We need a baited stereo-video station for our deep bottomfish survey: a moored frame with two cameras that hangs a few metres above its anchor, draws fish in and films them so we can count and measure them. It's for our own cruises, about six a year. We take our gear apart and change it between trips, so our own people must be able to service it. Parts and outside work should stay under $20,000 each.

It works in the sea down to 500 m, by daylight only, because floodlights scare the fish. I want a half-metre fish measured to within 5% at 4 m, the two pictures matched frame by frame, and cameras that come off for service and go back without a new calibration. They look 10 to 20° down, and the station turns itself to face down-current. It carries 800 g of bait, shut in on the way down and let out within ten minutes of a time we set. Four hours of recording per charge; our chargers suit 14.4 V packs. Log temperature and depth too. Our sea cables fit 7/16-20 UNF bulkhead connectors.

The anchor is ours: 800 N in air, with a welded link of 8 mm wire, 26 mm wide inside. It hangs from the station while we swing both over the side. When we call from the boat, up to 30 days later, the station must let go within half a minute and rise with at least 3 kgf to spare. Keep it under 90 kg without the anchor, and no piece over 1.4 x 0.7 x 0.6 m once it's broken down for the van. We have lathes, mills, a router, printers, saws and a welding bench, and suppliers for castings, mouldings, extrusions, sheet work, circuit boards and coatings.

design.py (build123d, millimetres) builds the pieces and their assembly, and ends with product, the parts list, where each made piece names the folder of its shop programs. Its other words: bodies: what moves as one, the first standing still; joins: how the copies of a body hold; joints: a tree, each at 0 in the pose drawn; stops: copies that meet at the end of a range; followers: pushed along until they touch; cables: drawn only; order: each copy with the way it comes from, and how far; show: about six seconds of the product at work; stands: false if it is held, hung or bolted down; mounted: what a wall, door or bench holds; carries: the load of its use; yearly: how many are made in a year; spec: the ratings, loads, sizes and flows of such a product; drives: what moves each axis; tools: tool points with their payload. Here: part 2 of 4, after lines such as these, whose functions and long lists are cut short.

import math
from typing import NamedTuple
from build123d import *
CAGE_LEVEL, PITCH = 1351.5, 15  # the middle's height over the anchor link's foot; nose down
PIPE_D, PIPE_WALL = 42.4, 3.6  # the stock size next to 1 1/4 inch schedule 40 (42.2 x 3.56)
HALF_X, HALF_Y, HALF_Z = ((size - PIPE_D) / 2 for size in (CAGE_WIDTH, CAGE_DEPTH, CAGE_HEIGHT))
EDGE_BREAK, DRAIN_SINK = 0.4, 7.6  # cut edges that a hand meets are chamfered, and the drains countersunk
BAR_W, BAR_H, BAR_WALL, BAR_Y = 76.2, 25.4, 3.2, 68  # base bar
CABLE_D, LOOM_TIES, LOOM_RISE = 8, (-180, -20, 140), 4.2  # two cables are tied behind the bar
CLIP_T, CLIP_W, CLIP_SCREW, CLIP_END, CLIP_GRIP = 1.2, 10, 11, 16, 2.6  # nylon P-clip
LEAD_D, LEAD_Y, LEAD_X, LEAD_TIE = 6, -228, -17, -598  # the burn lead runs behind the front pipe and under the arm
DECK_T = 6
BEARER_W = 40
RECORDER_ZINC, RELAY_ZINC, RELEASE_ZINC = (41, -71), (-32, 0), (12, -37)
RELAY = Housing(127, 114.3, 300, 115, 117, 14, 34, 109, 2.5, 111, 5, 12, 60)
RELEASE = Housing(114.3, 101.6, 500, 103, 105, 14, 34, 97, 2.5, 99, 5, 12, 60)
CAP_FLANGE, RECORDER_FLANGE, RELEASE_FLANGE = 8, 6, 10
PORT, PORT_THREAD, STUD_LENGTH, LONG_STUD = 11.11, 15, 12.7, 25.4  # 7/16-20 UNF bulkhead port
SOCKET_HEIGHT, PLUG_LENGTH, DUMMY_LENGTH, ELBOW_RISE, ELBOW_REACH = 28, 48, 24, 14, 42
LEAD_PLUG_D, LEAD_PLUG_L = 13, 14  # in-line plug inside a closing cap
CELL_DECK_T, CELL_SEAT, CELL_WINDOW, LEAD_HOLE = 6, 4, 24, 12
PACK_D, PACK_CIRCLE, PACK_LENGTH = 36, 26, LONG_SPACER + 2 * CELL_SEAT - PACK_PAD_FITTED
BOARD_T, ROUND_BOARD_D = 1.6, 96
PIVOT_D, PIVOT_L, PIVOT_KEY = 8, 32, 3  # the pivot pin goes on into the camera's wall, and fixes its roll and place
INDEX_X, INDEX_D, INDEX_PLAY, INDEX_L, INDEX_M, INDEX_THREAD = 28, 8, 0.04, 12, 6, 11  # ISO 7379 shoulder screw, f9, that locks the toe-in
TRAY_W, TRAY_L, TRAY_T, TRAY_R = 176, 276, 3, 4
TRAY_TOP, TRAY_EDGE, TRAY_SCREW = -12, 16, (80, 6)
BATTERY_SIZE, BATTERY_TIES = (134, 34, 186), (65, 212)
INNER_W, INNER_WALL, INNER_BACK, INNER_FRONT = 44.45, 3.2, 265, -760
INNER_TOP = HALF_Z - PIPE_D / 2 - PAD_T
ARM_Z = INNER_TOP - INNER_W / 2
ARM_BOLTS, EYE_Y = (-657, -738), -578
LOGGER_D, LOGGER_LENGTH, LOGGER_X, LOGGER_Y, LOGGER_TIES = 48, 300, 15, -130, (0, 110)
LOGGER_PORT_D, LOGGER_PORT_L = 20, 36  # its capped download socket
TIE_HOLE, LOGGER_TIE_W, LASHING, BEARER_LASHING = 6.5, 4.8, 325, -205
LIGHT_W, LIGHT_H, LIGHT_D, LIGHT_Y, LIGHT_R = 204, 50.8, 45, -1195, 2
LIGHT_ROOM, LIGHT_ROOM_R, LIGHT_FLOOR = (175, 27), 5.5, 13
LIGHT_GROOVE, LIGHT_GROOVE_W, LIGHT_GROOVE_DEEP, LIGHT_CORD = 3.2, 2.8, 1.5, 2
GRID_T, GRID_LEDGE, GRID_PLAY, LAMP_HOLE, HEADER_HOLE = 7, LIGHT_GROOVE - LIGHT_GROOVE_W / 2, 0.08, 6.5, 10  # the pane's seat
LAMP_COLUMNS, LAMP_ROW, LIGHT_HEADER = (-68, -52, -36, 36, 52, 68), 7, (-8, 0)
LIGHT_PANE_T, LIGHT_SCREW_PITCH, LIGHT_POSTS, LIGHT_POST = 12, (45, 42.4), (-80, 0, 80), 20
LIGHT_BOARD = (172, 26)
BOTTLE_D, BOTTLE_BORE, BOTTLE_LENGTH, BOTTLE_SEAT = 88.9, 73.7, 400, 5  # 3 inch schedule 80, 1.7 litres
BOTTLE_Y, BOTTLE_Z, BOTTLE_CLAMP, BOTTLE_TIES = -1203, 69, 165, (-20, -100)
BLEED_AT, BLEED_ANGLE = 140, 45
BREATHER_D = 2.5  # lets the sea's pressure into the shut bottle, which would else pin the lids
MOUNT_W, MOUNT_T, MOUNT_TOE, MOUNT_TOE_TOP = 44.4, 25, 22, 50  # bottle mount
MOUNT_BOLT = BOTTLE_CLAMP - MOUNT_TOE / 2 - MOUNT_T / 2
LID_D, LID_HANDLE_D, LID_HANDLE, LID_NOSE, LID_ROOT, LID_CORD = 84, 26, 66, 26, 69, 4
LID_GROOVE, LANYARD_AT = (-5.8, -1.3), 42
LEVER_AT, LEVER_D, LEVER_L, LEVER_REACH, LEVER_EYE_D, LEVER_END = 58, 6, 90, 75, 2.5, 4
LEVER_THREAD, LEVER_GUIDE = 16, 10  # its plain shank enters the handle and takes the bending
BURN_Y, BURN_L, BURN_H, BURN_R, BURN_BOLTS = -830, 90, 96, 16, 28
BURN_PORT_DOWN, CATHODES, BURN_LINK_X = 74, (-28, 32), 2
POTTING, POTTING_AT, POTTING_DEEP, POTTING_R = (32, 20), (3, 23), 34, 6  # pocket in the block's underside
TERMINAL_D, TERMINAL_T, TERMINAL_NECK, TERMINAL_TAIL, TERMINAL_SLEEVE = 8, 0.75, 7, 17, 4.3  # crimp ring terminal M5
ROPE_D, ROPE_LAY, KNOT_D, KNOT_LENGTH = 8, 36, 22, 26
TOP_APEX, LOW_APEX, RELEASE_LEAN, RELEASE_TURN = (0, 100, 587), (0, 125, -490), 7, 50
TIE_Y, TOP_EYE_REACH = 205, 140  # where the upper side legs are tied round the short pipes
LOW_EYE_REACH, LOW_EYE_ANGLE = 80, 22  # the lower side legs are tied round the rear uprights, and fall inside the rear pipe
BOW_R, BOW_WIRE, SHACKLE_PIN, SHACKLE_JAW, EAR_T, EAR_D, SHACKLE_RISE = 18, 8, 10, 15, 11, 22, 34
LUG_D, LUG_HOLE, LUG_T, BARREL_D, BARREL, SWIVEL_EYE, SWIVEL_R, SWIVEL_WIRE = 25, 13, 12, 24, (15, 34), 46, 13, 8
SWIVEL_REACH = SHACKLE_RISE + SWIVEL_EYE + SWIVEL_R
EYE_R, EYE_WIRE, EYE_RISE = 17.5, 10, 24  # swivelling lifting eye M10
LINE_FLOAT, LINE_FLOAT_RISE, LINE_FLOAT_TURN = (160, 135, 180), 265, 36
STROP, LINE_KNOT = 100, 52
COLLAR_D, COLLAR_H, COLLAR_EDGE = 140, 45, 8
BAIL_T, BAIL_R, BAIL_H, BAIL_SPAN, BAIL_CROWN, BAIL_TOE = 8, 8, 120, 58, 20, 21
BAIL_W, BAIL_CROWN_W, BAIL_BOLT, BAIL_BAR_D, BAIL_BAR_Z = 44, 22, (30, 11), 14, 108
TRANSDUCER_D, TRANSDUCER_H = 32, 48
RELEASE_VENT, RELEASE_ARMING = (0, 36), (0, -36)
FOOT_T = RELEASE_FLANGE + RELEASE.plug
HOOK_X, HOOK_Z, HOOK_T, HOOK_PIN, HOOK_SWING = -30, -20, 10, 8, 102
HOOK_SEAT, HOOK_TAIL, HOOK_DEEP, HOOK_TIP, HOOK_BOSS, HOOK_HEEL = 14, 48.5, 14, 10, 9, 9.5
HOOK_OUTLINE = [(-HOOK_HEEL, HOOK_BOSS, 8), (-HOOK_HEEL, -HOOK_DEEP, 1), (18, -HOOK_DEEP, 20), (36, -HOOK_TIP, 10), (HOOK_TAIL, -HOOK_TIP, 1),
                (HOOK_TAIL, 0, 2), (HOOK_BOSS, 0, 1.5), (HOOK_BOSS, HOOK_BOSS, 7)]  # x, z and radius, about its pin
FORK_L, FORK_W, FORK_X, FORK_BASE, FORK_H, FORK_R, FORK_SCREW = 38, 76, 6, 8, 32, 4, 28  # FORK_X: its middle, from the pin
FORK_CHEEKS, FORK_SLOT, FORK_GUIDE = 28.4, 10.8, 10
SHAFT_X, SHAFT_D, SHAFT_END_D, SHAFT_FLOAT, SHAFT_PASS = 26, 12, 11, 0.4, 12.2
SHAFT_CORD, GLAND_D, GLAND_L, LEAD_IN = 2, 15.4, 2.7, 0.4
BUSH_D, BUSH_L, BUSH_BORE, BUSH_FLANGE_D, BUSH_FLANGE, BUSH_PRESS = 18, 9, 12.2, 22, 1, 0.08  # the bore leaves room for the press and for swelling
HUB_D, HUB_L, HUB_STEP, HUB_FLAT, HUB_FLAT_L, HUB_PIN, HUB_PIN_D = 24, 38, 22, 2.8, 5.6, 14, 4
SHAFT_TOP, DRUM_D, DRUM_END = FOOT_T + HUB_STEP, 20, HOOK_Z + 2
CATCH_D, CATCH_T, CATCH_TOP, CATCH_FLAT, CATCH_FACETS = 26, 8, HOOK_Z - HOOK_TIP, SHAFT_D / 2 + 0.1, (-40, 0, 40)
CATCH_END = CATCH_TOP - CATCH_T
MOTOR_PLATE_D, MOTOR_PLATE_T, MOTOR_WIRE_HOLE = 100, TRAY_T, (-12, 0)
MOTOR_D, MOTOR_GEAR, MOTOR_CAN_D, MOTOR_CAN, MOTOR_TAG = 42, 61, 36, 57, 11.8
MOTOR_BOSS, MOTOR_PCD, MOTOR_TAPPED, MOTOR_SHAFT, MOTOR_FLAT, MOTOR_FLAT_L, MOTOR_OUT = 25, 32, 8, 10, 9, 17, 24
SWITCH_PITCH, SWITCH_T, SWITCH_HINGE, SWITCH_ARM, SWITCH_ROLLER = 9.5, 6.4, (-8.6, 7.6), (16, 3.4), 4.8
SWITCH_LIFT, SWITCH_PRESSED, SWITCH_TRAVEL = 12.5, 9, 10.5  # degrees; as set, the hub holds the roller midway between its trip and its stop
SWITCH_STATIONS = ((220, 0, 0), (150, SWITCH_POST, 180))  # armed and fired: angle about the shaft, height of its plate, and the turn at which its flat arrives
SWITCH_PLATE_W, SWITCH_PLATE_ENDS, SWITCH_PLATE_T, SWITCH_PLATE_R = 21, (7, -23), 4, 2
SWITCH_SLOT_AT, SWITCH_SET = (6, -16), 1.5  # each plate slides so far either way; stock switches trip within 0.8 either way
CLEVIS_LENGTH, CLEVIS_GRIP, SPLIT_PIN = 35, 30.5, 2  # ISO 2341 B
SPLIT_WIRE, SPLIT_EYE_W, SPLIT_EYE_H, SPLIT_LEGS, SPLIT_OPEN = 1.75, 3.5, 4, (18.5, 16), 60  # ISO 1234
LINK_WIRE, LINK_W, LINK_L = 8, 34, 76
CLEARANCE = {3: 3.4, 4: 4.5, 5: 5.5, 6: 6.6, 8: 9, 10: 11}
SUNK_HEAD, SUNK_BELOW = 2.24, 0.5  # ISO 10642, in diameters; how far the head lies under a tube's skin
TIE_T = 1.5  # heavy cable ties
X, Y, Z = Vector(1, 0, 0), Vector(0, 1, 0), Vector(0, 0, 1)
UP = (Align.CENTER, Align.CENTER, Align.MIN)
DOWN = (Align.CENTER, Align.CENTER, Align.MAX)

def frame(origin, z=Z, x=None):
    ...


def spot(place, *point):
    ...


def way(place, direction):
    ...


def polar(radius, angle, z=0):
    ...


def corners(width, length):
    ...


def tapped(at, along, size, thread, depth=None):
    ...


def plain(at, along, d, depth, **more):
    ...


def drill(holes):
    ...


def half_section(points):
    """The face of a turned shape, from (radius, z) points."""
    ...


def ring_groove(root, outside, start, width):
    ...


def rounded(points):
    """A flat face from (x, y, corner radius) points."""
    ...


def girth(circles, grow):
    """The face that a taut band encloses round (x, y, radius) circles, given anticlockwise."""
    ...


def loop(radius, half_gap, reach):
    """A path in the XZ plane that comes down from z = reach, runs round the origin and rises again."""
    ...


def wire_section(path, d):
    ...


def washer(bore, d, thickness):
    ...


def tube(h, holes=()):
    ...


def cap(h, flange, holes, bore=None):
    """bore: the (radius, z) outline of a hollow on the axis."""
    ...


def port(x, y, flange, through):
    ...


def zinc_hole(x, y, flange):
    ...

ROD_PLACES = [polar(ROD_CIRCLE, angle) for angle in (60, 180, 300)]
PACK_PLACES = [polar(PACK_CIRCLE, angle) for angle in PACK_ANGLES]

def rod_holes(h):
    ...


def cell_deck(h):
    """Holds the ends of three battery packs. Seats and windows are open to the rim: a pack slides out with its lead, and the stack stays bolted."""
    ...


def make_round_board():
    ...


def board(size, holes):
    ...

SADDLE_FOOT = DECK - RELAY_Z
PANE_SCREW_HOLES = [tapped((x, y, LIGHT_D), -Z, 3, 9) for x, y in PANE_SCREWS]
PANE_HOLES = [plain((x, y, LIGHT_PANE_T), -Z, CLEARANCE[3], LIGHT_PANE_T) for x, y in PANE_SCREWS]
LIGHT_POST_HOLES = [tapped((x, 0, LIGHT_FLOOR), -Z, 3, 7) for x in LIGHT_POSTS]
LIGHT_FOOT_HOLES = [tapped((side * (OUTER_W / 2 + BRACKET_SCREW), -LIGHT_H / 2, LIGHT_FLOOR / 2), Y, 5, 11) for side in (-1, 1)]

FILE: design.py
GRID_HOLES = [*[plain((x, side * LAMP_ROW, GRID_T), -Z, LAMP_HOLE, GRID_T) for x in LAMP_COLUMNS for side in (-1, 1)],
              plain((*LIGHT_HEADER, GRID_T), -Z, HEADER_HOLE, GRID_T)]


def round_room(grow):
    """The size and corner radius of an outline so far outside the light's room."""
    return LIGHT_ROOM[0] + 2 * grow, LIGHT_ROOM[1] + 2 * grow, LIGHT_ROOM_R + grow


def make_light_case():
    """Opens toward +z."""
    with BuildPart() as part:
        with BuildSketch():
            RectangleRounded(LIGHT_W, LIGHT_H, LIGHT_R)
        extrude(amount=LIGHT_D)
        chamfer(part.edges().group_by(Axis.Z)[0], EDGE_BREAK)
        for grow, depth in ((0, LIGHT_D - LIGHT_FLOOR), (GRID_LEDGE, GRID_T), (GRID_LEDGE + LIGHT_GROOVE_W, LIGHT_GROOVE_DEEP)):
            with BuildSketch(Plane.XY.offset(LIGHT_D)):  # room, grid's seat and O-ring's step
                RectangleRounded(*round_room(grow))
            extrude(amount=-depth, mode=Mode.SUBTRACT)
        drill(PANE_SCREW_HOLES + LIGHT_POST_HOLES + LIGHT_FOOT_HOLES)
    return part.part


def make_lamp_grid():
    """Bridges the room, flush with the case or up to 0.03 proud, and bears the pane all over; the lamps shine through its holes, and its rim is the
    inner wall of the O-ring's groove. At 500 m the pane bears on it with 6 MPa, 16 along the rim, and has no tension."""
    with BuildPart() as part:
        with BuildSketch():
            RectangleRounded(*round_room(GRID_LEDGE - GRID_PLAY))
        extrude(amount=GRID_T)
        drill(GRID_HOLES)
    return part.part


def make_light_pane():
    """Cast acrylic, milled and annealed. Its screws go in with PTFE paste, since thread lock crazes it."""
    with BuildPart() as part:
        with BuildSketch():
            RectangleRounded(LIGHT_W, LIGHT_H, LIGHT_R)
        extrude(amount=LIGHT_PANE_T)
        drill(PANE_HOLES)
    return part.part


def make_light_seal():
    with BuildSketch() as groove:
        RectangleRounded(*round_room(LIGHT_GROOVE))
    with BuildPart() as part:
        sweep(wire_section(groove.wire(), LIGHT_CORD), groove.wire())
    return part.part


def make_light_board():
    return board(LIGHT_BOARD, [(x, 0) for x in LIGHT_POSTS])


def make_light_battery():
    with BuildPart() as part:
        Box(51.7, 26.5, 17.5, align=UP)  # 6LR61 with its clip
        fillet(part.edges().filter_by(Axis.X), 2)
    return part.part


BLEED_HOLE = tapped(polar(BOTTLE_D / 2, BLEED_ANGLE, BLEED_AT), -polar(1, BLEED_ANGLE), 4, 9, 9)
BOTTLE_HOLES = [BLEED_HOLE, plain((0, BOTTLE_D / 2, 0), -Y, BREATHER_D, 9)]


def make_bottle():
    with BuildPart() as part:
        with BuildSketch():
            Circle(BOTTLE_D / 2)
            Circle(BOTTLE_BORE / 2, mode=Mode.SUBTRACT)
        extrude(amount=BOTTLE_LENGTH / 2, both=True)
        chamfer(part.edges().filter_by(GeomType.CIRCLE).group_by(SortBy.RADIUS)[0], BOTTLE_SEAT)
        drill(BOTTLE_HOLES)
    return part.part


# z = 0 lies in the bottle's end face; the nose points into the bottle
LID_FRONT = [(9, -LID_NOSE), (11, 2 - LID_NOSE), (11, -21), (22, -18), (24, -15), (30, -13), (35.7, -6.4), (35.7, LID_GROOVE[1]), (40.5, LID_GROOVE[1]),
             (LID_D / 2, 0.2), (LID_D / 2, 7)]
LID_BACK = [(LID_HANDLE_D / 2 - 2, LID_HANDLE), (LID_HANDLE_D / 2, LID_HANDLE - 2), (LID_HANDLE_D / 2, 22), (20, 15), (LID_D / 2 - 2, 9), (LID_D / 2, 7)]
LID_CROSS_HOLES = [plain((LID_HANDLE_D / 2, 0, LANYARD_AT), -X, 6.5, LID_HANDLE_D), tapped((-LID_HANDLE_D / 2, 0, LEVER_AT), X, LEVER_D, LID_HANDLE_D, LID_HANDLE_D)]
LID_BORES = LID_CROSS_HOLES + [plain((LID_HANDLE_D / 2, 0, LEVER_AT), -X, LEVER_D + 0.1, LEVER_GUIDE), plain((0, 0, -LID_NOSE), Z, 8, 12)]


def make_lid():
    with BuildPart() as part:
        revolve(half_section([(0, -LID_NOSE), *LID_FRONT, *LID_BACK[-2::-1], (0, LID_HANDLE)]), Axis.Z)
        revolve(ring_groove(LID_ROOT, LID_D - 4, LID_GROOVE[0], LID_GROOVE[1] - LID_GROOVE[0]), Axis.Z, mode=Mode.SUBTRACT)
        drill(LID_BORES)
    return part.part


LEVER_EYE = plain((0, LEVER_D / 2, LEVER_L - LEVER_END), -Y, LEVER_EYE_D, LEVER_D)


def make_lid_lever():
    """Screws into the lid's handle, and holds the latex out beyond the seat's rim, so that its pull tips the lid off."""
    with BuildPart() as part:
        Cylinder(LEVER_D / 2, LEVER_L, align=UP)
        chamfer(part.edges(), 0.5)
        drill([LEVER_EYE])
    return part.part


MOUNT_TOP = INNER_TOP - BOTTLE_Z
MOUNT_HOLES = [plain((-MOUNT_W / 2, ARM_Z - BOTTLE_Z, MOUNT_BOLT - BOTTLE_CLAMP), X, CLEARANCE[6], MOUNT_W)]


def make_bottle_mount():
    """Stands in the channel; a band clamp over its toe, at z = 0, draws the bottle into its cove."""
    with BuildPart() as part:
        with BuildSketch(Plane.XY.offset(MOUNT_TOE / 2)):
            Rectangle(MOUNT_W, MOUNT_TOP, align=(Align.CENTER, Align.MIN))
            Circle(BOTTLE_D / 2, mode=Mode.SUBTRACT)
        extrude(amount=-MOUNT_TOE - MOUNT_T)
        with Locations((0, MOUNT_TOE_TOP, 0)):
            Box(MOUNT_W, MOUNT_TOP, MOUNT_TOE, align=(Align.CENTER, Align.MIN, Align.CENTER), mode=Mode.SUBTRACT)
        drill(MOUNT_HOLES)
    return part.part


BURN_BOLT_HOLES = [plain((side * BURN_BOLTS, ARM_Z - INNER_TOP, MOUNT_W), -Z, CLEARANCE[6], MOUNT_W) for side in (-1, 1)]
CATHODE_HOLES = [tapped((x, -BURN_PORT_DOWN, MOUNT_W), -Z, 5, 12) for x in CATHODES]
BURN_WALLS = (BURN_L / 2 - POTTING_AT[0] - POTTING[0] / 2, POTTING_AT[1] - POTTING[1] / 2)  # behind the pocket, and to its left
BURN_PORT = tapped((BURN_L / 2, -BURN_PORT_DOWN, POTTING_AT[1]), -X, PORT, BURN_WALLS[0] + 1, BURN_WALLS[0] + 1)
LINK_PORT = tapped((BURN_LINK_X, -BURN_PORT_DOWN, 0), Z, PORT, BURN_WALLS[1], BURN_WALLS[1])
POCKET_AT = frame((POTTING_AT[0], -BURN_H, POTTING_AT[1]), Y, X)


def make_potting():
    """Polyurethane, which bonds to the block's PVC, poured over the soldered tails of both sockets and of the cathodes' leads."""
    with BuildPart() as part:
        with BuildSketch():
            RectangleRounded(*POTTING, POTTING_R)
        extrude(amount=POTTING_DEEP)
    return part.part


def make_burn_block():
    """The burn lead plugs in behind, and the burn wire on the left; two bare screws are the cathode. x runs toward the cage, y up."""
    side = BURN_L / 2
    with BuildPart() as part:
        extrude(rounded([(-side, 0, 2), (-side, -BURN_H, BURN_R), (side, -BURN_H, 8), (side, 0, 2)]), amount=MOUNT_W, dir=Z)
        with Locations(POCKET_AT):
            add(make_potting(), mode=Mode.SUBTRACT)
        drill([BURN_PORT, LINK_PORT] + BURN_BOLT_HOLES + CATHODE_HOLES)
    return part.part


def make_ring_terminal():
    """Its lead leaves along +x."""
    with BuildPart() as part:
        with BuildSketch():
            Circle(TERMINAL_D / 2)
            Rectangle(TERMINAL_NECK, 2.8, align=(Align.MIN, Align.CENTER))
            Circle(WASHERS[5][0] / 2, mode=Mode.SUBTRACT)
        extrude(amount=TERMINAL_T)
        with Locations(frame((TERMINAL_NECK, 0, TERMINAL_SLEEVE / 2 - 0.5), X)):
            Cylinder(TERMINAL_SLEEVE / 2, TERMINAL_TAIL - TERMINAL_NECK, align=UP)
    return part.part


def make_logger():
    r = LOGGER_D / 2
    with BuildPart() as part:
        revolve(half_section([(0, 0), (r - 3, 0), (r, 3), (r, 70), (r - 1, 70), (r - 1, 72), (r, 72), (r, 255), (10, 268), (10, LOGGER_LENGTH - 3),
                              (7, LOGGER_LENGTH), (0, LOGGER_LENGTH)]), Axis.Z)
        Cylinder(LOGGER_PORT_D / 2, LOGGER_PORT_L, align=DOWN)
        fillet(part.edges().group_by(Axis.Z)[0], 4)
    return part.part


def make_bleed_screw():
    with BuildPart() as part:
        Cylinder(13, 12, align=UP)
        fillet(part.edges().group_by(Axis.Z)[-1], 2)
        Cylinder(BLEED_HOLE.d / 2, 8, align=DOWN)
    return part.part


# ================================================================ bands and ties
def band(circles, width, thickness, lift=0, head=None):
    """head: the lock's place and size."""
    with BuildPart() as part:
        extrude(girth(circles, lift + thickness), amount=width / 2, both=True)
        extrude(girth(circles, lift), amount=width, both=True, mode=Mode.SUBTRACT)
        if head:
            with Locations(head[0]):
                Box(*head[1], align=(Align.MIN, Align.CENTER, Align.CENTER))
    return part.part


def lock(x, y, radius, angle, size=(7, 12, 11)):
    return Pos(x, y) * Rot(0, 0, angle) * Pos(radius + 0.2, 0), size


def make_relay_band():
    under = SADDLE_FOOT - DECK_T
    return band([(0, 0, RELAY.d / 2), (-BEARER_W / 2, under, 0), (BEARER_W / 2, under, 0)], 9, TIE_T, head=lock(0, 0, RELAY.d / 2, 10))


ARM_TIE_TOP = -math.sqrt(TIE_HOLE**2 - LOGGER_TIE_W**2) / 2
THROUGH_ARM = [(INNER_W / 2, ARM_TIE_TOP, 0), (-INNER_W / 2, ARM_TIE_TOP, 0), (-INNER_W / 2, -INNER_W / 2, 0)]  # threaded through both walls


def make_logger_tie():
    logger = (LOGGER_X, -(INNER_W + LOGGER_D) / 2, LOGGER_D / 2)
    return band(THROUGH_ARM + [logger], LOGGER_TIE_W, 1.3, head=lock(*logger, -40, (5.6, 8, 8)))


def make_lead_tie():
    half = INNER_W / 2
    return band(THROUGH_ARM + [(LEAD_X, -half - LEAD_D / 2, LEAD_D / 2), (half, -half, 0)], LOGGER_TIE_W, 1.3, head=lock(-half, -half / 2, 0, 180, (5.6, 8, 8)))


def make_p_clip():
    """Drawn closed; the lead runs along y, the screw stands at +x."""
    with BuildPart() as part:
        with BuildSketch(Plane.XZ):
            Rectangle(CLIP_END, CLIP_GRIP, align=(Align.MIN, Align.MIN))
            with Locations((0, CLIP_T + LEAD_D / 2)):
                Circle(CLIP_T + LEAD_D / 2)
                Circle(LEAD_D / 2, mode=Mode.SUBTRACT)
            with Locations((0, CLIP_T)):
                Rectangle(CLIP_END, CLIP_GRIP - 2 * CLIP_T, align=(Align.MIN, Align.MIN), mode=Mode.SUBTRACT)
        extrude(amount=CLIP_W / 2, both=True)
        fillet(part.edges().filter_by(Axis.Z).group_by(Axis.X)[-1], 0.4 * CLIP_W)
        with Locations((CLIP_SCREW, 0)):
            Hole(4.4 / 2)
    return part.part


def make_loom_tie():
    x, y, r = BAR_W / 2, BAR_H / 2, CABLE_D / 2
    return band([(x, y, 0), (-x, y, 0), (-x, -y, 0), (x, -y, 0), (x + r, -LOOM_RISE, r), (x + r, LOOM_RISE, r)], 4.8, 1.3, head=lock(0, 0, y, -90, (5.6, 8, 8)))


def make_battery_tie():
    width, height, _ = BATTERY_SIZE
    x, y = (width - height) / 2, TRAY_TOP - TRAY_T - height / 2
    return band([(width / 2 - 0.5, TRAY_TOP, 0), (0.5 - width / 2, TRAY_TOP, 0), (-x, y, height / 2), (x, y, height / 2)], 7.6, TIE_T,
                head=lock(0, y, height / 2, -90))


def make_pack_tie():
    """Draws three packs into their seats; it passes inside the spacers."""
    packs = [(at.X, at.Y, PACK_D / 2) for at in PACK_PLACES]
    return band(packs, LOGGER_TIE_W, 1.3, head=lock(*packs[0], 55, (5.6, 8, 8)))


LOCK_ANGLE = 270  # under the bottle, where no lanyard can snag on them


def make_bottle_tie():
    with BuildPart() as part:
        add(Pos(0, 0, -4.5) * washer(BOTTLE_D, BOTTLE_D + 2 * TIE_T, 9))
        place, size = lock(0, 0, BOTTLE_D / 2, LOCK_ANGLE)
        with Locations(place):
            Box(*size, align=(Align.MIN, Align.CENTER, Align.CENTER))
    return part.part


BOTTLE_GIRTH, LINER_T = [(0, 0, BOTTLE_D / 2), (MOUNT_W / 2, MOUNT_TOE_TOP, 0), (-MOUNT_W / 2, MOUNT_TOE_TOP, 0)], 1.5


def make_clamp_liner():
    return band(BOTTLE_GIRTH, 20, LINER_T)


def make_bottle_clamp():
    return band(BOTTLE_GIRTH, 12, 0.7, LINER_T, head=lock(0, 0, BOTTLE_D / 2 + LINER_T, LOCK_ANGLE, (10, 24, 14)))


# ================================================================ release
ROLLER_AT = Vector(SWITCH_HINGE) + Vector(SWITCH_ARM).rotate(Axis.Z, SWITCH_LIFT - SWITCH_PRESSED)
SWITCH_PLACES = [Pos(SHAFT_X, 0, RELEASE.plug + rise + SWITCH_PLATE_T) * Rot(0, 0, angle + 90) * Pos(-ROLLER_AT - (HUB_D + SWITCH_ROLLER) / 2 * Y)
                 for angle, rise, _ in SWITCH_STATIONS]
SWITCH_SLOTS = [(side * SWITCH_SLOT_AT[0], SWITCH_SLOT_AT[1]) for side in (-1, 1)]
SWITCH_HOLES = [tapped((side * SWITCH_PITCH / 2, 0, 0), -Z, 2, SWITCH_PLATE_T, SWITCH_PLATE_T) for side in (-1, 1)]
SWITCH_PLATE_HOLES = [tapped(spot(place, x, y, -SWITCH_PLATE_T - rise), -Z, 3, 7.5) for place, (_, rise, _) in zip(SWITCH_PLACES, SWITCH_STATIONS) for x, y in SWITCH_SLOTS]
FORK_SCREW_HOLES = [tapped((HOOK_X + FORK_X, side * FORK_SCREW, -RELEASE_FLANGE), Z, 8, 19) for side in (-1, 1)]
SHAFT_BORE = plain((SHAFT_X, 0, -RELEASE_FLANGE), Z, SHAFT_PASS, FOOT_T, reamed=True)
# From either face: a bush's seat, and under it the gland of an O-ring, which stands still while the shaft turns in it.
SEAL_SEATS = [frame((SHAFT_X, 0, -RELEASE_FLANGE), -Z), frame((SHAFT_X, 0, RELEASE.plug), Z)]
SEAL_SECTION = [(0, 0), (BUSH_D / 2 + LEAD_IN, 0), (BUSH_D / 2, -LEAD_IN), (BUSH_D / 2, -BUSH_L), (GLAND_D / 2 + LEAD_IN, -BUSH_L),
                (GLAND_D / 2, -BUSH_L - LEAD_IN), (GLAND_D / 2, -BUSH_L - GLAND_L), (0, -BUSH_L - GLAND_L)]
RELEASE_ZINC_HOLE = zinc_hole(*RELEASE_ZINC, RELEASE_FLANGE)
RELEASE_FOOT_HOLES = rod_holes(RELEASE) + SWITCH_PLATE_HOLES + FORK_SCREW_HOLES + [SHAFT_BORE, RELEASE_ZINC_HOLE]
BAIL_BOLT_HOLES = [tapped((x, y, -RELEASE_FLANGE), Z, 6, 15) for x, y in corners(2 * BAIL_BOLT[0], 2 * BAIL_BOLT[1])]
RELEASE_PORTS = [port(x, y, RELEASE_FLANGE, RELEASE.plug) for x, y in ((0, 0), RELEASE_VENT, RELEASE_ARMING)]
RELEASE_HEAD_HOLES = RELEASE_PORTS + BAIL_BOLT_HOLES


def make_release_tube():
    return tube(RELEASE)


def make_release_foot():
    with BuildPart() as part:
        add(cap(RELEASE, RELEASE_FLANGE, RELEASE_FOOT_HOLES))
        for seat in SEAL_SEATS:
            revolve(seat * half_section(SEAL_SECTION), Axis(seat.position, Z), mode=Mode.SUBTRACT)
    return part.part


def make_release_head():
    return cap(RELEASE, RELEASE_FLANGE, RELEASE_HEAD_HOLES)


def make_release_deck():
    return cell_deck(RELEASE)


COLLAR_BORE = RELEASE.d + 0.7
COLLAR_HOLES = [tapped(polar(COLLAR_D / 2, 120 * k, COLLAR_H / 2), -polar(1, 120 * k), 6, 14, 14) for k in range(3)]

def make_collar():
    with BuildPart() as part:
        add(washer(COLLAR_BORE, COLLAR_D, COLLAR_H))
        fillet(part.edges().filter_by(GeomType.CIRCLE).group_by(SortBy.RADIUS)[-1], COLLAR_EDGE)
        drill(COLLAR_HOLES)
    return part.part


BAIL_LEAN = math.degrees(math.atan2(BAIL_SPAN - BAIL_CROWN, BAIL_H))
BAIL_TAPER = (12, BAIL_H - 12)  # the strap narrows between these heights
BAIL_BAR_LENGTH = 2 * (BAIL_SPAN - BAIL_BAR_Z * math.tan(math.radians(BAIL_LEAN)) - BAIL_T / math.cos(math.radians(BAIL_LEAN)))
BAIL_FOOT_HOLES = [plain((BAIL_BOLT[0], side * BAIL_BOLT[1], 0), Z, CLEARANCE[6], BAIL_T) for side in (-1, 1)]


def make_bail_leg():
    """A tapered strap that leans over the transducer, its foot turned in. The foot is drilled after bending, since the bend starts 3 mm from its holes."""
    knee, tip = BAIL_T * math.tan(math.radians(90 + BAIL_LEAN) / 2), Vector(BAIL_CROWN, BAIL_H) - polar(BAIL_T, BAIL_LEAN)
    section = [(BAIL_TOE, BAIL_T, 0), (BAIL_TOE, 0, 0), (BAIL_SPAN, 0, BAIL_R + BAIL_T), (BAIL_CROWN, BAIL_H, 0), (tip.X, tip.Y, 0),
               (BAIL_SPAN - knee, BAIL_T, BAIL_R)]
    widths = [(BAIL_W / 2, -1), (BAIL_W / 2, BAIL_TAPER[0]), (BAIL_CROWN_W / 2, BAIL_TAPER[1]), (BAIL_CROWN_W / 2, BAIL_H + 1)]
    with BuildPart() as part:
        extrude(Plane.XZ * rounded(section), amount=BAIL_W, both=True)
        with BuildSketch(Plane.YZ):
            Polygon(*widths, *[(-y, z) for y, z in reversed(widths)], align=None)
        extrude(amount=BAIL_SPAN, mode=Mode.INTERSECT)
        drill(BAIL_FOOT_HOLES)
    return part.part


def make_bail_bar():
    """Mitred to fit between the legs; x points up."""
    with BuildPart() as part:
        Cylinder(BAIL_BAR_D / 2, BAIL_BAR_LENGTH + BAIL_BAR_D)
        for end in (-1, 1):
            lean = polar(1, BAIL_LEAN)
            split(bisect_by=Plane((0, 0, end * BAIL_BAR_LENGTH / 2), z_dir=(lean.Y, 0, end * lean.X)), keep=Keep.BOTTOM)
    return part.part


def make_transducer():
    with BuildPart() as part:
        Cylinder(TRANSDUCER_D / 2, TRANSDUCER_H, align=UP)
        fillet(part.edges().group_by(Axis.Z)[-1], 10)
        Cylinder(PORT / 2, STUD_LENGTH, align=DOWN)
    return part.part


SHAFT_RUN, SHAFT_END, DRUM_TOP = SHAFT_D - 0.04, SHAFT_END_D - 0.04, -BUSH_FLANGE - SHAFT_FLOAT
# The thin end with its cross hole passes the O-rings untouched, and a cone leads them onto the journal.
SHAFT_OUTLINE = [(SHAFT_END / 2 - 0.6, SHAFT_TOP), (SHAFT_END / 2, SHAFT_TOP - 1), (SHAFT_END / 2, FOOT_T + BUSH_FLANGE), (SHAFT_RUN / 2, FOOT_T - BUSH_FLANGE),
                 (SHAFT_RUN / 2, DRUM_TOP), (DRUM_D / 2, DRUM_TOP), (DRUM_D / 2, CATCH_TOP), (CATCH_D / 2, CATCH_TOP), (CATCH_D / 2, CATCH_END)]
SHAFT_HOLES = [plain((0, SHAFT_END / 2, FOOT_T + BUSH_FLANGE + HUB_PIN), -Y, HUB_PIN_D, SHAFT_END_D)]


def make_release_shaft():
    """The hook's tail rests on the catch at -x for 50 degrees either way of armed, and is free for 50 degrees either way of half a turn."""
    with BuildPart() as part:
        revolve(half_section([(0, SHAFT_TOP), *SHAFT_OUTLINE, (0, CATCH_END)]), Axis.Z)
        revolve(ring_groove(SHAFT_D, DRUM_D, CATCH_TOP, DRUM_END - CATCH_TOP), Axis.Z, mode=Mode.SUBTRACT)
        with Locations(*[Location(polar(CATCH_FLAT, angle, CATCH_END), (0, 0, angle)) for angle in CATCH_FACETS]):
            Box(CATCH_D, CATCH_D, CATCH_T, align=(Align.MIN, Align.CENTER, Align.MIN), mode=Mode.SUBTRACT)
        drill(SHAFT_HOLES)
    return part.part


HUB_BORE, HUB_KEY = MOTOR_SHAFT + 0.1, MOTOR_FLAT - MOTOR_SHAFT / 2 + 0.05  # slides on the gear motor's 10 mm shaft with its flat
HUB_SEAT = [(SHAFT_END_D / 2 + LEAD_IN, 0), (SHAFT_END_D / 2, LEAD_IN), (SHAFT_END_D / 2, HUB_STEP)]
HUB_HOLES = [plain((0, HUB_D / 2, HUB_PIN), -Y, HUB_PIN_D, HUB_D)]
# The angle and the lower edge of the flats for the armed and the fired switch; the cross pin lies between their tracks.
HUB_FLATS = [(angle - turn, rise + SWITCH_PLATE_T + (SWITCH_T - HUB_FLAT_L) / 2 - BUSH_FLANGE) for angle, rise, turn in SWITCH_STATIONS]


def make_hub():
    """Carries the shaft's pull and works the switches by its flats. Its D-bore passes the motor's torque, and keeps the sea's thrust off the gearbox."""
    with BuildPart() as part:
        Cylinder(HUB_D / 2, HUB_L, align=UP)
        revolve(half_section([(0, 0), *HUB_SEAT, (0, HUB_STEP)]), Axis.Z, mode=Mode.SUBTRACT)
        with BuildSketch():
            Circle(HUB_BORE / 2)
            with Locations((HUB_KEY, 0)):
                Rectangle(HUB_BORE, HUB_BORE, align=(Align.MIN, Align.CENTER), mode=Mode.SUBTRACT)
        extrude(amount=HUB_L, mode=Mode.SUBTRACT)
        mouth = HUB_BORE / 2 + LEAD_IN
        revolve(half_section([(0, HUB_L), (mouth, HUB_L), (0, HUB_L - mouth)]), Axis.Z, mode=Mode.SUBTRACT)
        with Locations(*[Location(polar(HUB_D - HUB_FLAT, angle, z), (0, 0, angle)) for angle, z in HUB_FLATS]):
            Box(HUB_D, HUB_D, HUB_FLAT_L, align=UP, mode=Mode.SUBTRACT)
        drill(HUB_HOLES)
    return part.part


MOTOR_SCREWS = [polar(MOTOR_PCD / 2, 45 + 90 * k) for k in range(4)]
MOTOR_PLATE_HOLES = [plain((SHAFT_X, 0, 0), Z, MOTOR_BOSS, MOTOR_PLATE_T, reamed=True),
                     *[plain(at + SHAFT_X * X, Z, CLEARANCE[4], MOTOR_PLATE_T) for at in MOTOR_SCREWS],
                     *[plain(at, Z, CLEARANCE[4], MOTOR_PLATE_T) for at in ROD_PLACES]]


def make_motor_plate():
    with BuildPart() as part:
        with BuildSketch():
            Circle(MOTOR_PLATE_D / 2)
            with Locations(MOTOR_WIRE_HOLE):
                Circle(LEAD_HOLE / 2, mode=Mode.SUBTRACT)
        extrude(amount=MOTOR_PLATE_T)
        drill(MOTOR_PLATE_HOLES)
    return part.part


FORK_PIN_HOLE = plain((-FORK_X, FORK_CHEEKS / 2, HOOK_Z), -Y, HOOK_PIN + 0.1, FORK_CHEEKS, reamed=True)
FORK_BASE_HOLES = [plain((0, side * FORK_SCREW, -FORK_BASE), Z, CLEARANCE[8], FORK_BASE) for side in (-1, 1)]


def make_fork():
    """The hook swings in its long slot; its cross slot keeps the link near the pin, and is open downward."""
    with BuildPart() as part:
        with BuildSketch():
            RectangleRounded(FORK_L, FORK_W, FORK_R)
        extrude(amount=-FORK_BASE)
        with BuildSketch(Plane.XY.offset(-FORK_BASE)):
            Rectangle(FORK_L, FORK_CHEEKS)
            Rectangle(FORK_L, FORK_SLOT, mode=Mode.SUBTRACT)
            with Locations((HOOK_SEAT - FORK_X, 0)):
                Rectangle(FORK_GUIDE, FORK_CHEEKS, mode=Mode.SUBTRACT)
        extrude(amount=FORK_BASE - FORK_H)
        drill([FORK_PIN_HOLE] + FORK_BASE_HOLES)
    return part.part


HOOK_HOLE = plain((0, 0, HOOK_T / 2), -Z, HOOK_PIN + 0.1, HOOK_T, reamed=True)


def make_hook():
    with BuildPart() as part:
        extrude(rounded(HOOK_OUTLINE), amount=HOOK_T / 2, both=True)
        drill([HOOK_HOLE])
    return part.part


def make_clevis_pin():
    with BuildPart() as part:
        Cylinder(HOOK_PIN / 2, CLEVIS_LENGTH, align=DOWN)
        Cylinder(7, 3, align=UP)
        ends = part.edges().filter_by(GeomType.CIRCLE).group_by(Axis.Z)
        chamfer(ends[0] + ends[-1], 1)
        with Locations(frame((0, 0, -CLEVIS_GRIP - SPLIT_PIN / 2), X)):
            Cylinder(SPLIT_PIN / 2, 2 * HOOK_PIN, mode=Mode.SUBTRACT)
    return part.part


def make_split_pin():
    """Half-round wire. Its eye stands on z = 0, and its legs are bent apart behind the clevis pin."""
    gap, turn = 0.01 * SPLIT_WIRE, math.radians(SPLIT_OPEN)
    r, h = (SPLIT_EYE_W - SPLIT_WIRE) / 2 + gap, SPLIT_EYE_H - SPLIT_EYE_W / 2
    r_foot = (h * h + gap * gap - r * r) / (2 * (r - gap))
    x, z = (r_foot + gap) * r / (r_foot + r), r_foot * h / (r_foot + r)
    with BuildPart() as part:
        for side, length in zip((1, -1), SPLIT_LEGS):
            with BuildSketch() as section:
                Circle(SPLIT_WIRE / 2)
                with Locations((side * (gap - SPLIT_WIRE), 0)):
                    Rectangle(2 * SPLIT_WIRE, 2 * SPLIT_WIRE, mode=Mode.SUBTRACT)
            bent = (side * (gap + SPLIT_WIRE * (1 - math.cos(turn))), -HOOK_PIN - SPLIT_WIRE * math.sin(turn))
            tail = polar(length - HOOK_PIN - SPLIT_WIRE * turn, side * SPLIT_OPEN - 90)
            with BuildLine(Plane.XZ) as leg_line:
                Line((side * gap, 0), (side * gap, -HOOK_PIN))
                TangentArc((side * gap, -HOOK_PIN), bent, tangent=(0, -1))
                Line(bent, (bent[0] + tail.X, bent[1] + tail.Y))
            sweep(section.sketch, path=leg_line.line)
        with BuildLine(Plane.XZ) as eye_line:
            foot = TangentArc((-gap, 0), (-x, z), tangent=(0, 1))
            eye = TangentArc((-x, z), (x, z), tangent=foot % 1)
            TangentArc((x, z), (gap, 0), tangent=eye % 1)
        sweep(section.sketch, path=eye_line.line)
    return part.part


def make_anchor_link():
    """Hangs from the middle of its upper bend, at the origin."""
    with BuildSketch(Plane.YZ) as oval:
        with Locations((0, -LINK_L / 2)):
            SlotOverall(LINK_L, LINK_W, rotation=90)
    path = oval.sketch.face().outer_wire()
    with BuildPart() as part:
        sweep(wire_section(path, LINK_WIRE), path)
    return part.part


def make_gearbox():
    with BuildPart() as part:
        Cylinder(MOTOR_D / 2, MOTOR_GEAR, align=DOWN)
        chamfer(part.edges(), 0.4)
        Cylinder((MOTOR_BOSS - 0.05) / 2, 2.5, align=UP)
        with Locations(*MOTOR_SCREWS):
            Cylinder(4 / 2, MOTOR_TAPPED, align=DOWN, mode=Mode.SUBTRACT)
        Cylinder(MOTOR_SHAFT / 2 + 0.1, 2 * MOTOR_TAPPED, mode=Mode.SUBTRACT)
    return part.part


def make_motor():
    end = -MOTOR_GEAR - MOTOR_CAN
    with BuildPart() as part:
        with Locations((0, 0, end)):
            Cylinder(MOTOR_CAN_D / 2, MOTOR_CAN, align=UP)
            fillet(part.edges().group_by(Axis.Z)[0], 1)
            Cylinder(5.7, 2, align=DOWN)  # rear bearing
            with Locations((MOTOR_TAG, 0), (-MOTOR_TAG, 0)):
                Box(0.5, 3.2, 6, align=DOWN)  # terminals
    return part.part


def make_motor_shaft():
    with BuildPart() as part:
        with Locations((0, 0, MOTOR_OUT)):
            Cylinder(MOTOR_SHAFT / 2, MOTOR_OUT + MOTOR_TAPPED, align=DOWN)
        chamfer(part.edges().group_by(Axis.Z)[-1], 0.4)
        with Locations((MOTOR_FLAT, 0, MOTOR_OUT)):
            Box(MOTOR_SHAFT, MOTOR_SHAFT, MOTOR_FLAT_L, align=DOWN, mode=Mode.SUBTRACT)
    return part.part


SWITCH_PIVOT = Pos(*SWITCH_HINGE, SWITCH_T / 2)


def make_switch():
    with BuildPart() as part:
        with Locations((0, 2.2, 0)):
            Box(19.8, 10.2, SWITCH_T, align=UP)
        with Locations(*[(x, -6.1, SWITCH_T / 2) for x in (-8, 0.8, 8)]):
            Box(0.5, 6.4, 3.2)  # solder terminals
        with GridLocations(SWITCH_PITCH, 0, 2, 1):
            Hole(2.35 / 2)
        with Locations(SWITCH_PIVOT):
            Cylinder(0.65, 3.8, mode=Mode.SUBTRACT)  # groove for the lever's hinge
    return part.part


def make_switch_plate():
    """Carries one switch, and slides toward the hub on two slots. To set it, the switch is pushed to its stop against a 0.4 feeler on the hub's round,
    and the screws are tightened: wherever that switch trips, it is then pressed 0.4 past it or more, and the flat frees it."""
    with BuildPart() as part:
        with BuildSketch():
            with Locations((0, sum(SWITCH_PLATE_ENDS) / 2)):
                RectangleRounded(SWITCH_PLATE_W, SWITCH_PLATE_ENDS[0] - SWITCH_PLATE_ENDS[1], SWITCH_PLATE_R)
            with Locations(*SWITCH_SLOTS):
                SlotCenterToCenter(2 * SWITCH_SET, CLEARANCE[3], rotation=90, mode=Mode.SUBTRACT)
        extrude(amount=-SWITCH_PLATE_T)
        drill(SWITCH_HOLES)
    return part.part


def make_switch_lever():
    """Lies along x, its hinge at the origin."""
    reach, rise = SWITCH_ARM
    with BuildPart() as part:
        Cylinder(0.6, 3.6)
        Box(reach, 0.3, 3.6, align=(Align.MIN, Align.CENTER, Align.CENTER))
        with Locations((reach, rise / 2 + 0.3)):
            Box(2, rise + 0.9, 3.6)  # ears
        with Locations(SWITCH_ARM):
            Cylinder(SWITCH_ROLLER / 2, 3)
    return part.part


BUSH_INSIDE = [(BUSH_BORE / 2 + LEAD_IN, BUSH_FLANGE), (BUSH_BORE / 2, BUSH_FLANGE - LEAD_IN), (BUSH_BORE / 2, -BUSH_L)]
BUSH_OUTSIDE = [(BUSH_D / 2 - LEAD_IN, -BUSH_L), ((BUSH_D + BUSH_PRESS) / 2, 1 - BUSH_L), ((BUSH_D + BUSH_PRESS) / 2, 0), (BUSH_FLANGE_D / 2, 0),
                (BUSH_FLANGE_D / 2, BUSH_FLANGE)]


def make_bush():
    """Acetal, which hardly swells in the sea. It bears the shaft, and its end shuts an O-ring's gland."""
    with BuildPart() as part:
        revolve(half_section(BUSH_INSIDE + BUSH_OUTSIDE), Axis.Z)
    return part.part


def make_receiver():
    """Acoustic command receiver and reply transmitter. Its supplier builds it to order on the stack's round board; its circuit is left out"""
    with BuildPart() as part:
        add(make_round_board())
        with Locations((0, 0, BOARD_T)):
            with Locations(polar(26, 0), polar(26, 120)):
                Box(22, 22, 8, align=UP)  # shield cans
            with Locations(polar(26, 240)):
                Cylinder(11, 15, align=UP)  # matching transformer
    return part.part


def make_cell_pack():
    """Eight AA cells in shrink sleeve."""
    with BuildPart() as part:
        Cylinder(PACK_D / 2, PACK_LENGTH, align=UP)
        fillet(part.edges(), 1)
    return part.part


def make_lead_bush():
    """Guards leads from the edge of a hole in sheet; its flange lies on top."""
    r, lip = LEAD_HOLE / 2, 1.5
    with BuildPart() as part:
        revolve(half_section([(r - 1.5, -1), (r - 0.5, -1), (r, 0), (r, TRAY_T), (r + lip, TRAY_T), (r + lip, TRAY_T + lip), (r - 1.5, TRAY_T + lip)]), Axis.Z)
        fillet(part.edges().group_by(Axis.Z)[-1], 0.7)
    return part.part


def make_desiccant():
    with BuildPart() as part:
        Box(30, 15, 6, align=UP)
        fillet(part.edges().group_by(Axis.Z)[-1], 2.5)
    return part.part


# ================================================================ connectors
def make_socket(stud=STUD_LENGTH):
    with BuildPart() as part:
        with BuildSketch():
            RegularPolygon(19 / 2, 6, major_radius=False)
        extrude(amount=6)
        Cylinder(8, SOCKET_HEIGHT, align=UP)
        Cylinder(PORT / 2, stud, align=DOWN)
    return part.part


def sleeve(body):
    """A locking sleeve over a socket's nose, which ends at z = 0, and the moulded body behind it."""
    return half_section([(0, 0), (8, 0), (8, -12), (11, -12), (11, 6), *body, (0, body[-1][1])])


def make_plug():
    with BuildPart() as part:
        revolve(sleeve([(8, 8), (8, 24), (5, PLUG_LENGTH)]), Axis.Z)
    return part.part


def make_dummy_plug():
    with BuildPart() as part:
        revolve(sleeve([(8, 8), (8, DUMMY_LENGTH - 4), (5, DUMMY_LENGTH)]), Axis.Z)
    return part.part


def make_elbow_plug():
    with BuildPart() as part:
        revolve(sleeve([(10, 7), (10, ELBOW_RISE + 8), (7, ELBOW_RISE + 11)]), Axis.Z)
        with Locations(frame((0, 0, ELBOW_RISE), X)):
            Cone(9, 6, ELBOW_REACH, align=UP)
    return part.part


def make_lead_plug():
    """A mated pair, with its latch; one half is potted onto a port's inner mouth."""
    with BuildPart() as part:
        Cylinder(LEAD_PLUG_D / 2, LEAD_PLUG_L, align=UP)
        chamfer(part.edges().group_by(Axis.Z)[-1], 2)
        with Locations((LEAD_PLUG_D / 2, 0, LEAD_PLUG_L / 2)):
            Box(3, 4, LEAD_PLUG_L / 2)
    return part.part


def make_vent():
    with BuildPart() as part:
        with BuildSketch():
            RegularPolygon(17 / 2, 6, major_radius=False)
        extrude(amount=6)
        Cylinder(7, 12, align=UP)
        Cylinder(PORT / 2, STUD_LENGTH, align=DOWN)
    return part.part


# ================================================================ rigging
def make_shackle():
    """The origin is the middle of its bow; the pin lies along x."""
    ear = (SHACKLE_JAW + EAR_T) / 2
    path = loop(BOW_R, ear, SHACKLE_RISE - 7)
    with BuildPart() as part:
        sweep(wire_section(path, BOW_WIRE), path)
        with Locations(*[frame((side * ear, 0, SHACKLE_RISE), X, Z) for side in (-1, 1)]):
            Cylinder(EAR_D / 2, EAR_T)
            Cylinder(SHACKLE_PIN / 2, EAR_T, mode=Mode.SUBTRACT)
    return part.part


SHACKLE_W = SHACKLE_JAW + 2 * EAR_T


def make_shackle_pin():
    with BuildPart() as part:
        Cylinder(SHACKLE_PIN / 2, SHACKLE_W, align=DOWN)
        Cylinder(7.5, 3, align=UP)
        with Locations(frame((0, 0, 8), X)):
            Cylinder(7, 5)
            Cylinder(2, 5, mode=Mode.SUBTRACT)
    return part.part


def make_swivel_lug():
    """The origin is the middle of the shackle's pin, which lies loose at the end of the lug's hole."""
    eye = frame((0, 0, (LUG_HOLE - SHACKLE_PIN) / 2), X, -Z)
    with BuildPart() as part:
        with Locations(eye):
            Cylinder(LUG_D / 2, LUG_T)
        revolve(half_section([(0, 10), (5, 10), (5, BARREL[0] + 7), (8, BARREL[0] + 7), (8, BARREL[0] + 13), (0, BARREL[0] + 13)]), Axis.Z)
        with Locations(eye):
            Cylinder(LUG_HOLE / 2, LUG_T, mode=Mode.SUBTRACT)
    return part.part


def make_swivel_eye():
    r, (low, high) = BARREL_D / 2, BARREL
    with BuildPart() as part:
        revolve(half_section([(0, high), (r - 4, high), (r, high - 4), (r, low + 2), (r - 2, low), (5.1, low), (5.1, low + 7), (8.2, low + 7), (8.2, low + 13.2),
                              (0, low + 13.2)]), Axis.Z)
        with Locations(frame((0, 0, SWIVEL_EYE), Y, Z)):
            Torus(SWIVEL_R, SWIVEL_WIRE / 2)
    return part.part


def make_lifting_eye():
    """Its ring turns on the bolt, and so lies in line with the pull."""
    with BuildPart() as part:
        Cylinder(5, 62, align=DOWN)
        Cylinder(12.5, 6, align=UP)
        with Locations(frame((0, 0, EYE_RISE), X, Z)):
            Torus(EYE_R, EYE_WIRE / 2)
        Cylinder(8, 16, align=UP)  # the bolt's head, inside the ring
        with BuildSketch(Plane.XY.offset(16)):
            RegularPolygon(4, 6, major_radius=False)
        extrude(amount=-3.5, mode=Mode.SUBTRACT)
    return part.part


def make_line_float():
    with BuildPart() as part:
        Box(*LINE_FLOAT, align=UP)
        fillet(part.edges(), 5)
        Hole(ROPE_D / 2)
    return part.part


def laid_rope(length):
    """Three twisted strands along z."""
    lays = max(round(length / ROPE_LAY), 1)
    valleys, crowns = ([polar(r, 120 * k + turn) for k in range(4)] for r, turn in ((ROPE_D / 3.6, 0), (ROPE_D / 2, 60)))
    strands = Face(Wire([Edge.make_three_point_arc(valleys[k], crowns[k], valleys[k + 1]) for k in range(3)]))
    lay = Solid.extrude_linear_with_rotation(strands, (0, 0, 0), (0, 0, length / lays), 360)
    first, *flanks, last = lay.faces().sort_by(Axis.Z)
    return Solid(Shell([first, *[Pos(0, 0, k * length / lays) * flank for k in range(lays) for flank in flanks], Pos(0, 0, length - length / lays) * last]))


def rope(length, first, second, turn=0, bend=Location()):
    """A rope with a knotted eye at z = 0 and another at z = length. An eye is (what it is tied round, how far off its knot is).
    bend takes the first eye out of line."""
    third = KNOT_LENGTH / 3
    with BuildSketch(Plane.XZ) as turns:
        Rectangle(KNOT_D / 2 - ROPE_D / 2, KNOT_LENGTH, align=(Align.MIN, Align.MIN))
        with Locations(*[(KNOT_D / 2 - third / 2 - 0.4, third * (k + 0.5)) for k in range(3)]):
            Circle(third / 2 + 0.4)
    knot = turns.sketch.face()
    start, end = first[1] + KNOT_LENGTH, length - second[1] - KNOT_LENGTH
    with BuildPart() as part:
        far = Pos(0, 0, length) * Rot(0, 0, turn) * Rot(180, 0, 0)
        for place, eye, (bar, reach) in ((Location(), bend, first), (far, far, second)):
            path = eye * loop((bar + ROPE_D) / 2, ROPE_D / 2 + 0.3, reach + 6)
            sweep(wire_section(path, ROPE_D), path)
            if end > start or place == Location():
                revolve(place * Pos(0, 0, reach) * knot, Axis.Z)
        if end > start:
            with Locations((0, 0, start)):
                add(laid_rope(end - start))
    return part.part


CAGE = Pos(0, 0, CAGE_LEVEL) * Rot(PITCH, 0, 0)
TOP = Pos(spot(CAGE, TOP_APEX))  # the upper shackle hangs plumb
LOW = Pos(spot(CAGE, LOW_APEX)) * Rot(0, -RELEASE_LEAN, 0) * Rot(180, 0, 0)
EYE_BOLT = CAGE * Pos(0, EYE_Y, INNER_TOP)
PULL = (TOP.position - spot(EYE_BOLT, 0, 0, EYE_RISE)).normalized()
ARM_SHACKLE = frame(spot(EYE_BOLT, 0, 0, EYE_RISE) + PULL * (EYE_R - (EYE_WIRE + SHACKLE_PIN) / 2 + SHACKLE_RISE), -PULL, X)


def on_bow(shackle, toward):
    """Where a rope that pulls toward a point lies on a shackle's bow."""
    local = (shackle.inverse() * Pos(toward)).position
    return spot(shackle, Vector(local.X, 0, -abs(local.Z) - abs(local.Y)).normalized() * BOW_R)


def leg(start, shackle, bar):
    """The place and length of a rope from a bar, which lies along `bar`, to a shackle."""
    run = on_bow(shackle, start) - start
    return frame(start, run, bar.cross(run)), round(run.length)


def corner_leg(side):
    """The place, length and bend of a lower side leg. Its eye lies round a rear upright, on the corner's two level arms."""
    across = polar(1, LOW_EYE_ANGLE)
    inward = Vector(-side * across.X, -across.Y)
    eye = CAGE * frame((side * HALF_X, HALF_Y, (PIPE_D + ROPE_D) / 2 - HALF_Z), inward, Z.cross(inward))
    place, length = leg(spot(eye, 0, 0, LOW_EYE_REACH), LOW, way(CAGE, Y))
    place *= Pos(0, 0, -LOW_EYE_REACH)
    return place, length + LOW_EYE_REACH, place.inverse() * eye


TOP_SIDE_LEGS = [leg(spot(CAGE, side * HALF_X, TIE_Y, HALF_Z), TOP, way(CAGE, Y)) for side in (-1, 1)]
LOW_SIDE_LEGS = [corner_leg(side) for side in (-1, 1)]
TOP_FRONT_LEG = leg(spot(ARM_SHACKLE, 0, 0, -BOW_R), TOP, X)
LOW_FRONT_LEG = leg(spot(CAGE, 0, -HALF_Y, -HALF_Z), LOW, X)


def make_top_side_leg():
    return rope(TOP_SIDE_LEGS[0][1], (PIPE_D, TOP_EYE_REACH), (BOW_WIRE, 24), 90)


def make_top_front_leg():
    return rope(TOP_FRONT_LEG[1], (BOW_WIRE, 45), (BOW_WIRE, 180))


def low_side_leg(length, bend):
    return rope(length, (PIPE_D, LOW_EYE_REACH), (BOW_WIRE, 40), 90, bend)


def make_low_left_leg():
    return low_side_leg(*LOW_SIDE_LEGS[0][1:])


def make_low_right_leg():
    return low_side_leg(*LOW_SIDE_LEGS[1][1:])


def make_low_front_leg():
    return rope(LOW_FRONT_LEG[1], (PIPE_D, 70), (BOW_WIRE, 70))


LINE_EYE = 40  # the eye over the float takes the surface line


def make_float_line():
    return rope(LINE_FLOAT_RISE - SWIVEL_REACH + LINE_FLOAT[2] + KNOT_LENGTH + LINE_EYE, (SWIVEL_WIRE, LINE_KNOT), (20, LINE_EYE))


def make_strop():
    return rope(STROP, (SWIVEL_WIRE, 30), (BAIL_BAR_D, STROP - 30 - KNOT_LENGTH))


# ================================================================ standard parts
HEX_FLATS = {4: 7, 5: 8, 6: 10, 8: 13, 10: 16}
WASHERS = {2: (2.2, 5, 0.3), 3: (3.2, 7, 0.5), 4: (4.3, 9, 0.8), 5: (5.3, 10, 1), 6: (6.4, 12, 1.6), 8: (8.4, 16, 1.6), 10: (10.5, 20, 2)}


def screw(size, length, head):
    with BuildPart() as part:
        Cylinder(size / 2, length, align=DOWN)
        chamfer(part.edges().group_by(Axis.Z)[0], min(0.12 * size, 0.6))
        if head == "hexagon":
            with BuildSketch():
                RegularPolygon(HEX_FLATS[size] / 2, 6, major_radius=False)
            extrude(amount={5: 3.5, 6: 4, 8: 5.3, 10: 6.4}[size])
            return part.part
        top = size if head == "socket" else 0
        if head == "socket":
            Cylinder({2: 3.8, 3: 5.5, 4: 7, 5: 8.5, 6: 10, 8: 13}[size] / 2, size, align=UP)
        if head == "countersunk":
            Cone(size / 2, SUNK_HEAD * size / 2, (SUNK_HEAD - 1) * size / 2, align=DOWN)
        with BuildSketch(Plane.XY.offset(top)):
            RegularPolygon({"socket": 0.4, "countersunk": 0.31, "none": 0.25}[head] * size, 6, major_radius=False)
        extrude(amount=-0.5 * size, mode=Mode.SUBTRACT)
    return part.part


def lock_nut(size):
    height, overall = {4: (3.2, 5), 5: (4.7, 6.2), 6: (5.2, 7), 8: (6.8, 9.2), 10: (8.4, 11.4)}[size]
    with BuildPart() as part:
        with BuildSketch():
            RegularPolygon(HEX_FLATS[size] / 2, 6, major_radius=False)
        extrude(amount=height)
        Cylinder(0.46 * HEX_FLATS[size], overall, align=UP)
        Hole(size / 2)
    return part.part


def o_ring(bore, cord):
    with BuildPart() as part:
        Torus((bore + cord) / 2, cord / 2)
    return part.part


def rod(d, length, align=UP):
    with BuildPart() as part:
        Cylinder(d / 2, length, align=align)
        chamfer(part.edges(), d / 10)
    return part.part


def make_spring_pin():
    """ISO 8752, as it sits in its hole."""
    wall, slot = 0.8, 0.48
    with BuildPart() as part:
        Cylinder(HUB_PIN_D / 2, HUB_D, align=DOWN)
        chamfer(part.edges().filter_by(GeomType.CIRCLE), 0.75, wall / 2)
        Cylinder(HUB_PIN_D / 2 - wall, HUB_D, align=DOWN, mode=Mode.SUBTRACT)
        Box(slot, HUB_PIN_D, HUB_D, align=(Align.CENTER, Align.MAX, Align.MAX), mode=Mode.SUBTRACT)
    return part.part


def make_grooved_pin():
    """Its plain ends go into the plate and the camera. The ridges beside its three grooves bite 0.15 into the saddle; they are drawn as a swelling"""
    with BuildPart() as part:
        add(rod(PIVOT_D, PIVOT_L))
        with Locations((0, 0, PIVOT_L / 2)):
            Cylinder(PIVOT_D / 2 + 0.04, PIVOT_L / 3)
            with PolarLocations(PIVOT_D / 2, 3):
                Box(0.8, 0.8, PIVOT_L / 3, rotation=(0, 0, 45), mode=Mode.SUBTRACT)
    return part.part


def make_index_screw():
    with BuildPart() as part:
        Cylinder(INDEX_M / 2, INDEX_L + INDEX_THREAD, align=DOWN)
        Cylinder((INDEX_D - INDEX_PLAY) / 2, INDEX_L, align=DOWN)
        Cylinder(13 / 2, 5.5, align=UP)
        ends = part.edges().filter_by(GeomType.CIRCLE).group_by(Axis.Z)
        chamfer(ends[0] + ends[-1], 0.5)
        with BuildSketch(Plane.XY.offset(5.5)):
            RegularPolygon(2, 6, major_radius=False)
        extrude(amount=-3.3, mode=Mode.SUBTRACT)
    return part.part


def standoff(length):
    with BuildPart() as part:
        with BuildSketch():
            RegularPolygon(5.5 / 2, 6, major_radius=False)
        extrude(amount=length)
        Cylinder(1.5, 6, align=DOWN)
        with Locations((0, 0, length)):
            Hole(1.5, 6)
    return part.part


# ================================================================ where each copy stands, and the order of assembly
PLACES, PLACE, BODIES, JOINS = {}, {}, {"line": []}, []


def fit(body, piece, *places):
    """Enters copies of a piece in a body, and gives their names."""
    names = []
    for place in places:
        PLACES.setdefault(piece, []).append(place)
        names.append(f"{piece}-{len(PLACES[piece])}")
        PLACE[names[-1]] = place
    BODIES.setdefault(body, []).extend(names)
    return names


def join(kind, these, those):
    JOINS.extend([a, b, kind] for a in these for b in those)


def put(names, direction=None, travel=60):
    return [{"put": list(names), "from": list(direction), "travel": travel} if direction else {"put": list(names)}]


def lead(names, *moves):
    """A step for copies that leave their place by several straight moves."""
    return [{"put": list(names), "path": [list(move) for move in moves]}]


def drive(names, travel, sense=1):
    """Steps that bring each copy in along its own axis."""
    steps = {}
    for name in names:
        direction = way(PLACE[name], Z) * sense
        steps.setdefault(tuple(round(v, 4) + 0 for v in direction), (direction, []))[1].append(name)
    return [step for direction, some in steps.values() for step in put(some, direction, travel)]


def tie(names, how="tied"):
    return [{"put": [name], "in_place": how} for name in names]


def group(name, steps, direction, travel):
    return [{"group": name, "steps": steps}, *put(["@" + name], direction, travel)]


def bolted(body, seats, size, length, grip, head="Bolt"):
    """Steps for through bolts with two washers and a lock nut."""
    backs = [seat * Pos(0, 0, -grip) * Rot(180, 0, 0) for seat in seats]
    return (screwed(body, size, length, seats, head, washers=True) + drive(fit(body, f"Washer M{size}", *backs), length - grip + 2)
            + drive(fit(body, f"Lock nut M{size}", *[back * Pos(0, 0, WASHERS[size][2]) for back in backs]), length - grip + 2))


def screwed(body, size, length, seats, head="Screw", washers=False):
    """Steps that drive screws. In tapped metal they go in with thread lock, unless they pass through acrylic."""
    steps = drive(fit(body, f"Washer M{size}", *seats), 5) if washers else []
    lift = WASHERS[size][2] if washers else 0
    return steps + drive(fit(body, f"{head} M{size}x{length}", *[seat * Pos(0, 0, lift) for seat in seats]), length + 2)


RIGHT, BACK, ABOVE = (way(CAGE, axis) for axis in (X, Y, Z))
SIDES = (-1, 1)
ARM = CAGE * frame((0, 0, 0), -Y, X)  # z toward the tip, y up
